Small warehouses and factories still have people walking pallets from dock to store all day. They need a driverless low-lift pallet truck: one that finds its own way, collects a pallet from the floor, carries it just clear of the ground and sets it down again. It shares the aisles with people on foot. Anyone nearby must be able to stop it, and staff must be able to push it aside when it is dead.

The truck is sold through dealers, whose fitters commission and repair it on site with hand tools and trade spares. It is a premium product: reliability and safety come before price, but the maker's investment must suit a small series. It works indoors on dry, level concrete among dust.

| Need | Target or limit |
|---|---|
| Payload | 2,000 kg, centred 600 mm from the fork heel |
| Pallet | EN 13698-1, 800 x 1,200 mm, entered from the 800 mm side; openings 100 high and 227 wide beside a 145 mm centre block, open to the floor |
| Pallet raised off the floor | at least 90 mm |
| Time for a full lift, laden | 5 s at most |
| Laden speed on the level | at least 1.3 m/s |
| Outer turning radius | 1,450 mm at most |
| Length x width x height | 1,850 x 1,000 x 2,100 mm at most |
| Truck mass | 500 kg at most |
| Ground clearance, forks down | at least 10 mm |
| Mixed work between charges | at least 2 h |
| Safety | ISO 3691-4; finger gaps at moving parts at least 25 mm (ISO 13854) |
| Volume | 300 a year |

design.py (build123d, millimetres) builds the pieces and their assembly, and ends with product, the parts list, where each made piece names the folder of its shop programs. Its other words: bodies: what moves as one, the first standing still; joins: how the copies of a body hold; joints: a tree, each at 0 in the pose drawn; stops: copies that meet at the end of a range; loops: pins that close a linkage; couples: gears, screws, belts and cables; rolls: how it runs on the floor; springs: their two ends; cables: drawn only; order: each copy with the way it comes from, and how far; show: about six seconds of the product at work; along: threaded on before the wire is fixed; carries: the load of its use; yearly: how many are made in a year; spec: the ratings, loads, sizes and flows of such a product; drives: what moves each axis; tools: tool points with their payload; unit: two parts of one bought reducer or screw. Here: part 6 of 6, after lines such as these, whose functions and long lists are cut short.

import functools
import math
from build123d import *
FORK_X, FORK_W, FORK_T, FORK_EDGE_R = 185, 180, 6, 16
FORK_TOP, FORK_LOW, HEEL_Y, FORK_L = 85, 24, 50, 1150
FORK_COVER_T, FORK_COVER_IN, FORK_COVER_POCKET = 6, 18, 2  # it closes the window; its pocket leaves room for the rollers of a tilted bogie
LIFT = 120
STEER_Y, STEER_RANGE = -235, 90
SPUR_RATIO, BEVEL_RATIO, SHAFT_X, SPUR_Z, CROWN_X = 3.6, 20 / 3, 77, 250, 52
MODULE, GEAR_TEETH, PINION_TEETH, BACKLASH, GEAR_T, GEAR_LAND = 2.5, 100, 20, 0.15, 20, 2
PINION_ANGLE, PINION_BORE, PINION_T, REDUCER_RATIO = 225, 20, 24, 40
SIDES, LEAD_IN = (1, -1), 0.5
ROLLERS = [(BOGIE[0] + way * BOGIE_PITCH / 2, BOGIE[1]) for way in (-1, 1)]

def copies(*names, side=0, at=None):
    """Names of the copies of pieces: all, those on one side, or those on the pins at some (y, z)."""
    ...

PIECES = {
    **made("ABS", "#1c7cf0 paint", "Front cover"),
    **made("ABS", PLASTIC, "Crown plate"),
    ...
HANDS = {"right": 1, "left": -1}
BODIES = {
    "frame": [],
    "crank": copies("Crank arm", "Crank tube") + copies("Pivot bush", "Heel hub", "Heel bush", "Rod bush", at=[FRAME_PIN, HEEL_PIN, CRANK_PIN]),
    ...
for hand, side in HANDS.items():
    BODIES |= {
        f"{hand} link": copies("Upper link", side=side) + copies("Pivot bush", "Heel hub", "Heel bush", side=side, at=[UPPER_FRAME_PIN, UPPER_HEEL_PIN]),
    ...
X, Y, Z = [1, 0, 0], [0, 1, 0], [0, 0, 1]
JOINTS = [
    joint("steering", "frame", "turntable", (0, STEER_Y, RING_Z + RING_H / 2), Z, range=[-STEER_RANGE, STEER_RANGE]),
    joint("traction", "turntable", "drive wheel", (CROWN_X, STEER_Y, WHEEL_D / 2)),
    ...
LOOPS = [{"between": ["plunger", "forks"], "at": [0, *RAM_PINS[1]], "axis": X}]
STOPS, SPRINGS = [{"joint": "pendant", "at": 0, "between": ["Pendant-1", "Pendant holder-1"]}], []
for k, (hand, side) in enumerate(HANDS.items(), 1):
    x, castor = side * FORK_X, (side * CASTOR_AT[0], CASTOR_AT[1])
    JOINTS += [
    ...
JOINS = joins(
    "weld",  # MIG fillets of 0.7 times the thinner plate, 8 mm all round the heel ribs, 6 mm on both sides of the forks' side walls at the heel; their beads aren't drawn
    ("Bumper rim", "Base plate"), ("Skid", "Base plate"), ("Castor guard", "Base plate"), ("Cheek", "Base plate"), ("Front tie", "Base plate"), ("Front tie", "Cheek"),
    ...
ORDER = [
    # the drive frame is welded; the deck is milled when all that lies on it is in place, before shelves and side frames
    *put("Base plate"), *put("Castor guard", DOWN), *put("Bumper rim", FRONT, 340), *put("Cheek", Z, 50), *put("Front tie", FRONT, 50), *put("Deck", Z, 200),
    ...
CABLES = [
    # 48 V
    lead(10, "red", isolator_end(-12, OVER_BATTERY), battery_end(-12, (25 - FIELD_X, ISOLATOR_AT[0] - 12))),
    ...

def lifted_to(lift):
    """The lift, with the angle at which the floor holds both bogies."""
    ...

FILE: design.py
product = {
    "name": "Autonomous pallet forklift",
    "yearly": 300,
    "pieces": PIECES,
    "bodies": BODIES,
    "joins": JOINS,
    "joints": JOINTS,
    "loops": LOOPS,
    "stops": STOPS,
    "springs": SPRINGS,
    "couples": [
        {"follows": "pinion", "drive": "steering", "ratio": -GEAR_TEETH / PINION_TEETH, "between": ["Steering pinion-1", "Steering gear-1"]},
        {"follows": "steering rotor", "drive": "pinion", "ratio": REDUCER_RATIO, "between": ["Reducer input-1", "Reducer output-1"], "unit": True},
        {"follows": "gearbox shaft", "drive": "traction", "ratio": -BEVEL_RATIO, "between": ["Gearbox shaft-1", "Gearbox output-1"], "unit": True},
        {"follows": "traction rotor", "drive": "gearbox shaft", "ratio": -SPUR_RATIO, "between": ["Gearbox input-1", "Gearbox shaft-1"], "unit": True},
    ],
    "drives": [
        {"joint": "traction", "by": ["Traction stator-1", "Traction rotor-1"], "rated": 105, "peak": 315, "speed": 750, "brake": True},
        {"joint": "steering", "by": ["Steering stator-1", "Steering rotor-1"], "rated": 150, "peak": 300, "speed": 90},
        {"joint": "lift", "by": ["Ram barrel-1", "Ram plunger-1"], "rated": 25000, "peak": 27500, "speed": 31, "brake": True},
    ],
    "tools": [{"on": f"Fork cover-{k}", "at": [side * (FORK_X + 62), HEEL_Y + 600, FORK_TOP + FORK_COVER_T], "payload_kg": 1000} for k, side in enumerate(SIDES, 1)],
    "carries": [{"on": copies("Fork cover"), "newtons": 19620}],
    "rolls": {"along": Y, "driven_by": "traction",
              "wheels": [["traction", "Drive wheel-1"], *[[f"{hand} castor wheel", *copies("Castor wheel", side=side)] for hand, side in HANDS.items()],
                         *[[f"{hand} roller {n}", *copies("Load roller", side=side, at=[p])] for hand, side in HANDS.items() for n, p in enumerate(ROLLERS, 1)]]},
    "cables": CABLES,
    "order": ORDER,
    "show": [
        {"move": {"traction": -300}, "seconds": 1.2},
        *[{"move": lifted_to(lift), "seconds": 0.5} for lift in (50, 90, LIFT)],
        {"move": {"traction": 150}, "seconds": 1.5},
        *[{"move": lifted_to(lift), "seconds": 0.4} for lift in (90, 50, 0)],
        {"move": {"steering": STEER_RANGE}, "seconds": 1},
        {"move": {"steering": 0}, "seconds": 1},
    ],
    "spec": {"size": [890, 1655, 1890], "grams": 440000, "volts": 51.2, "watts": 3200},
}
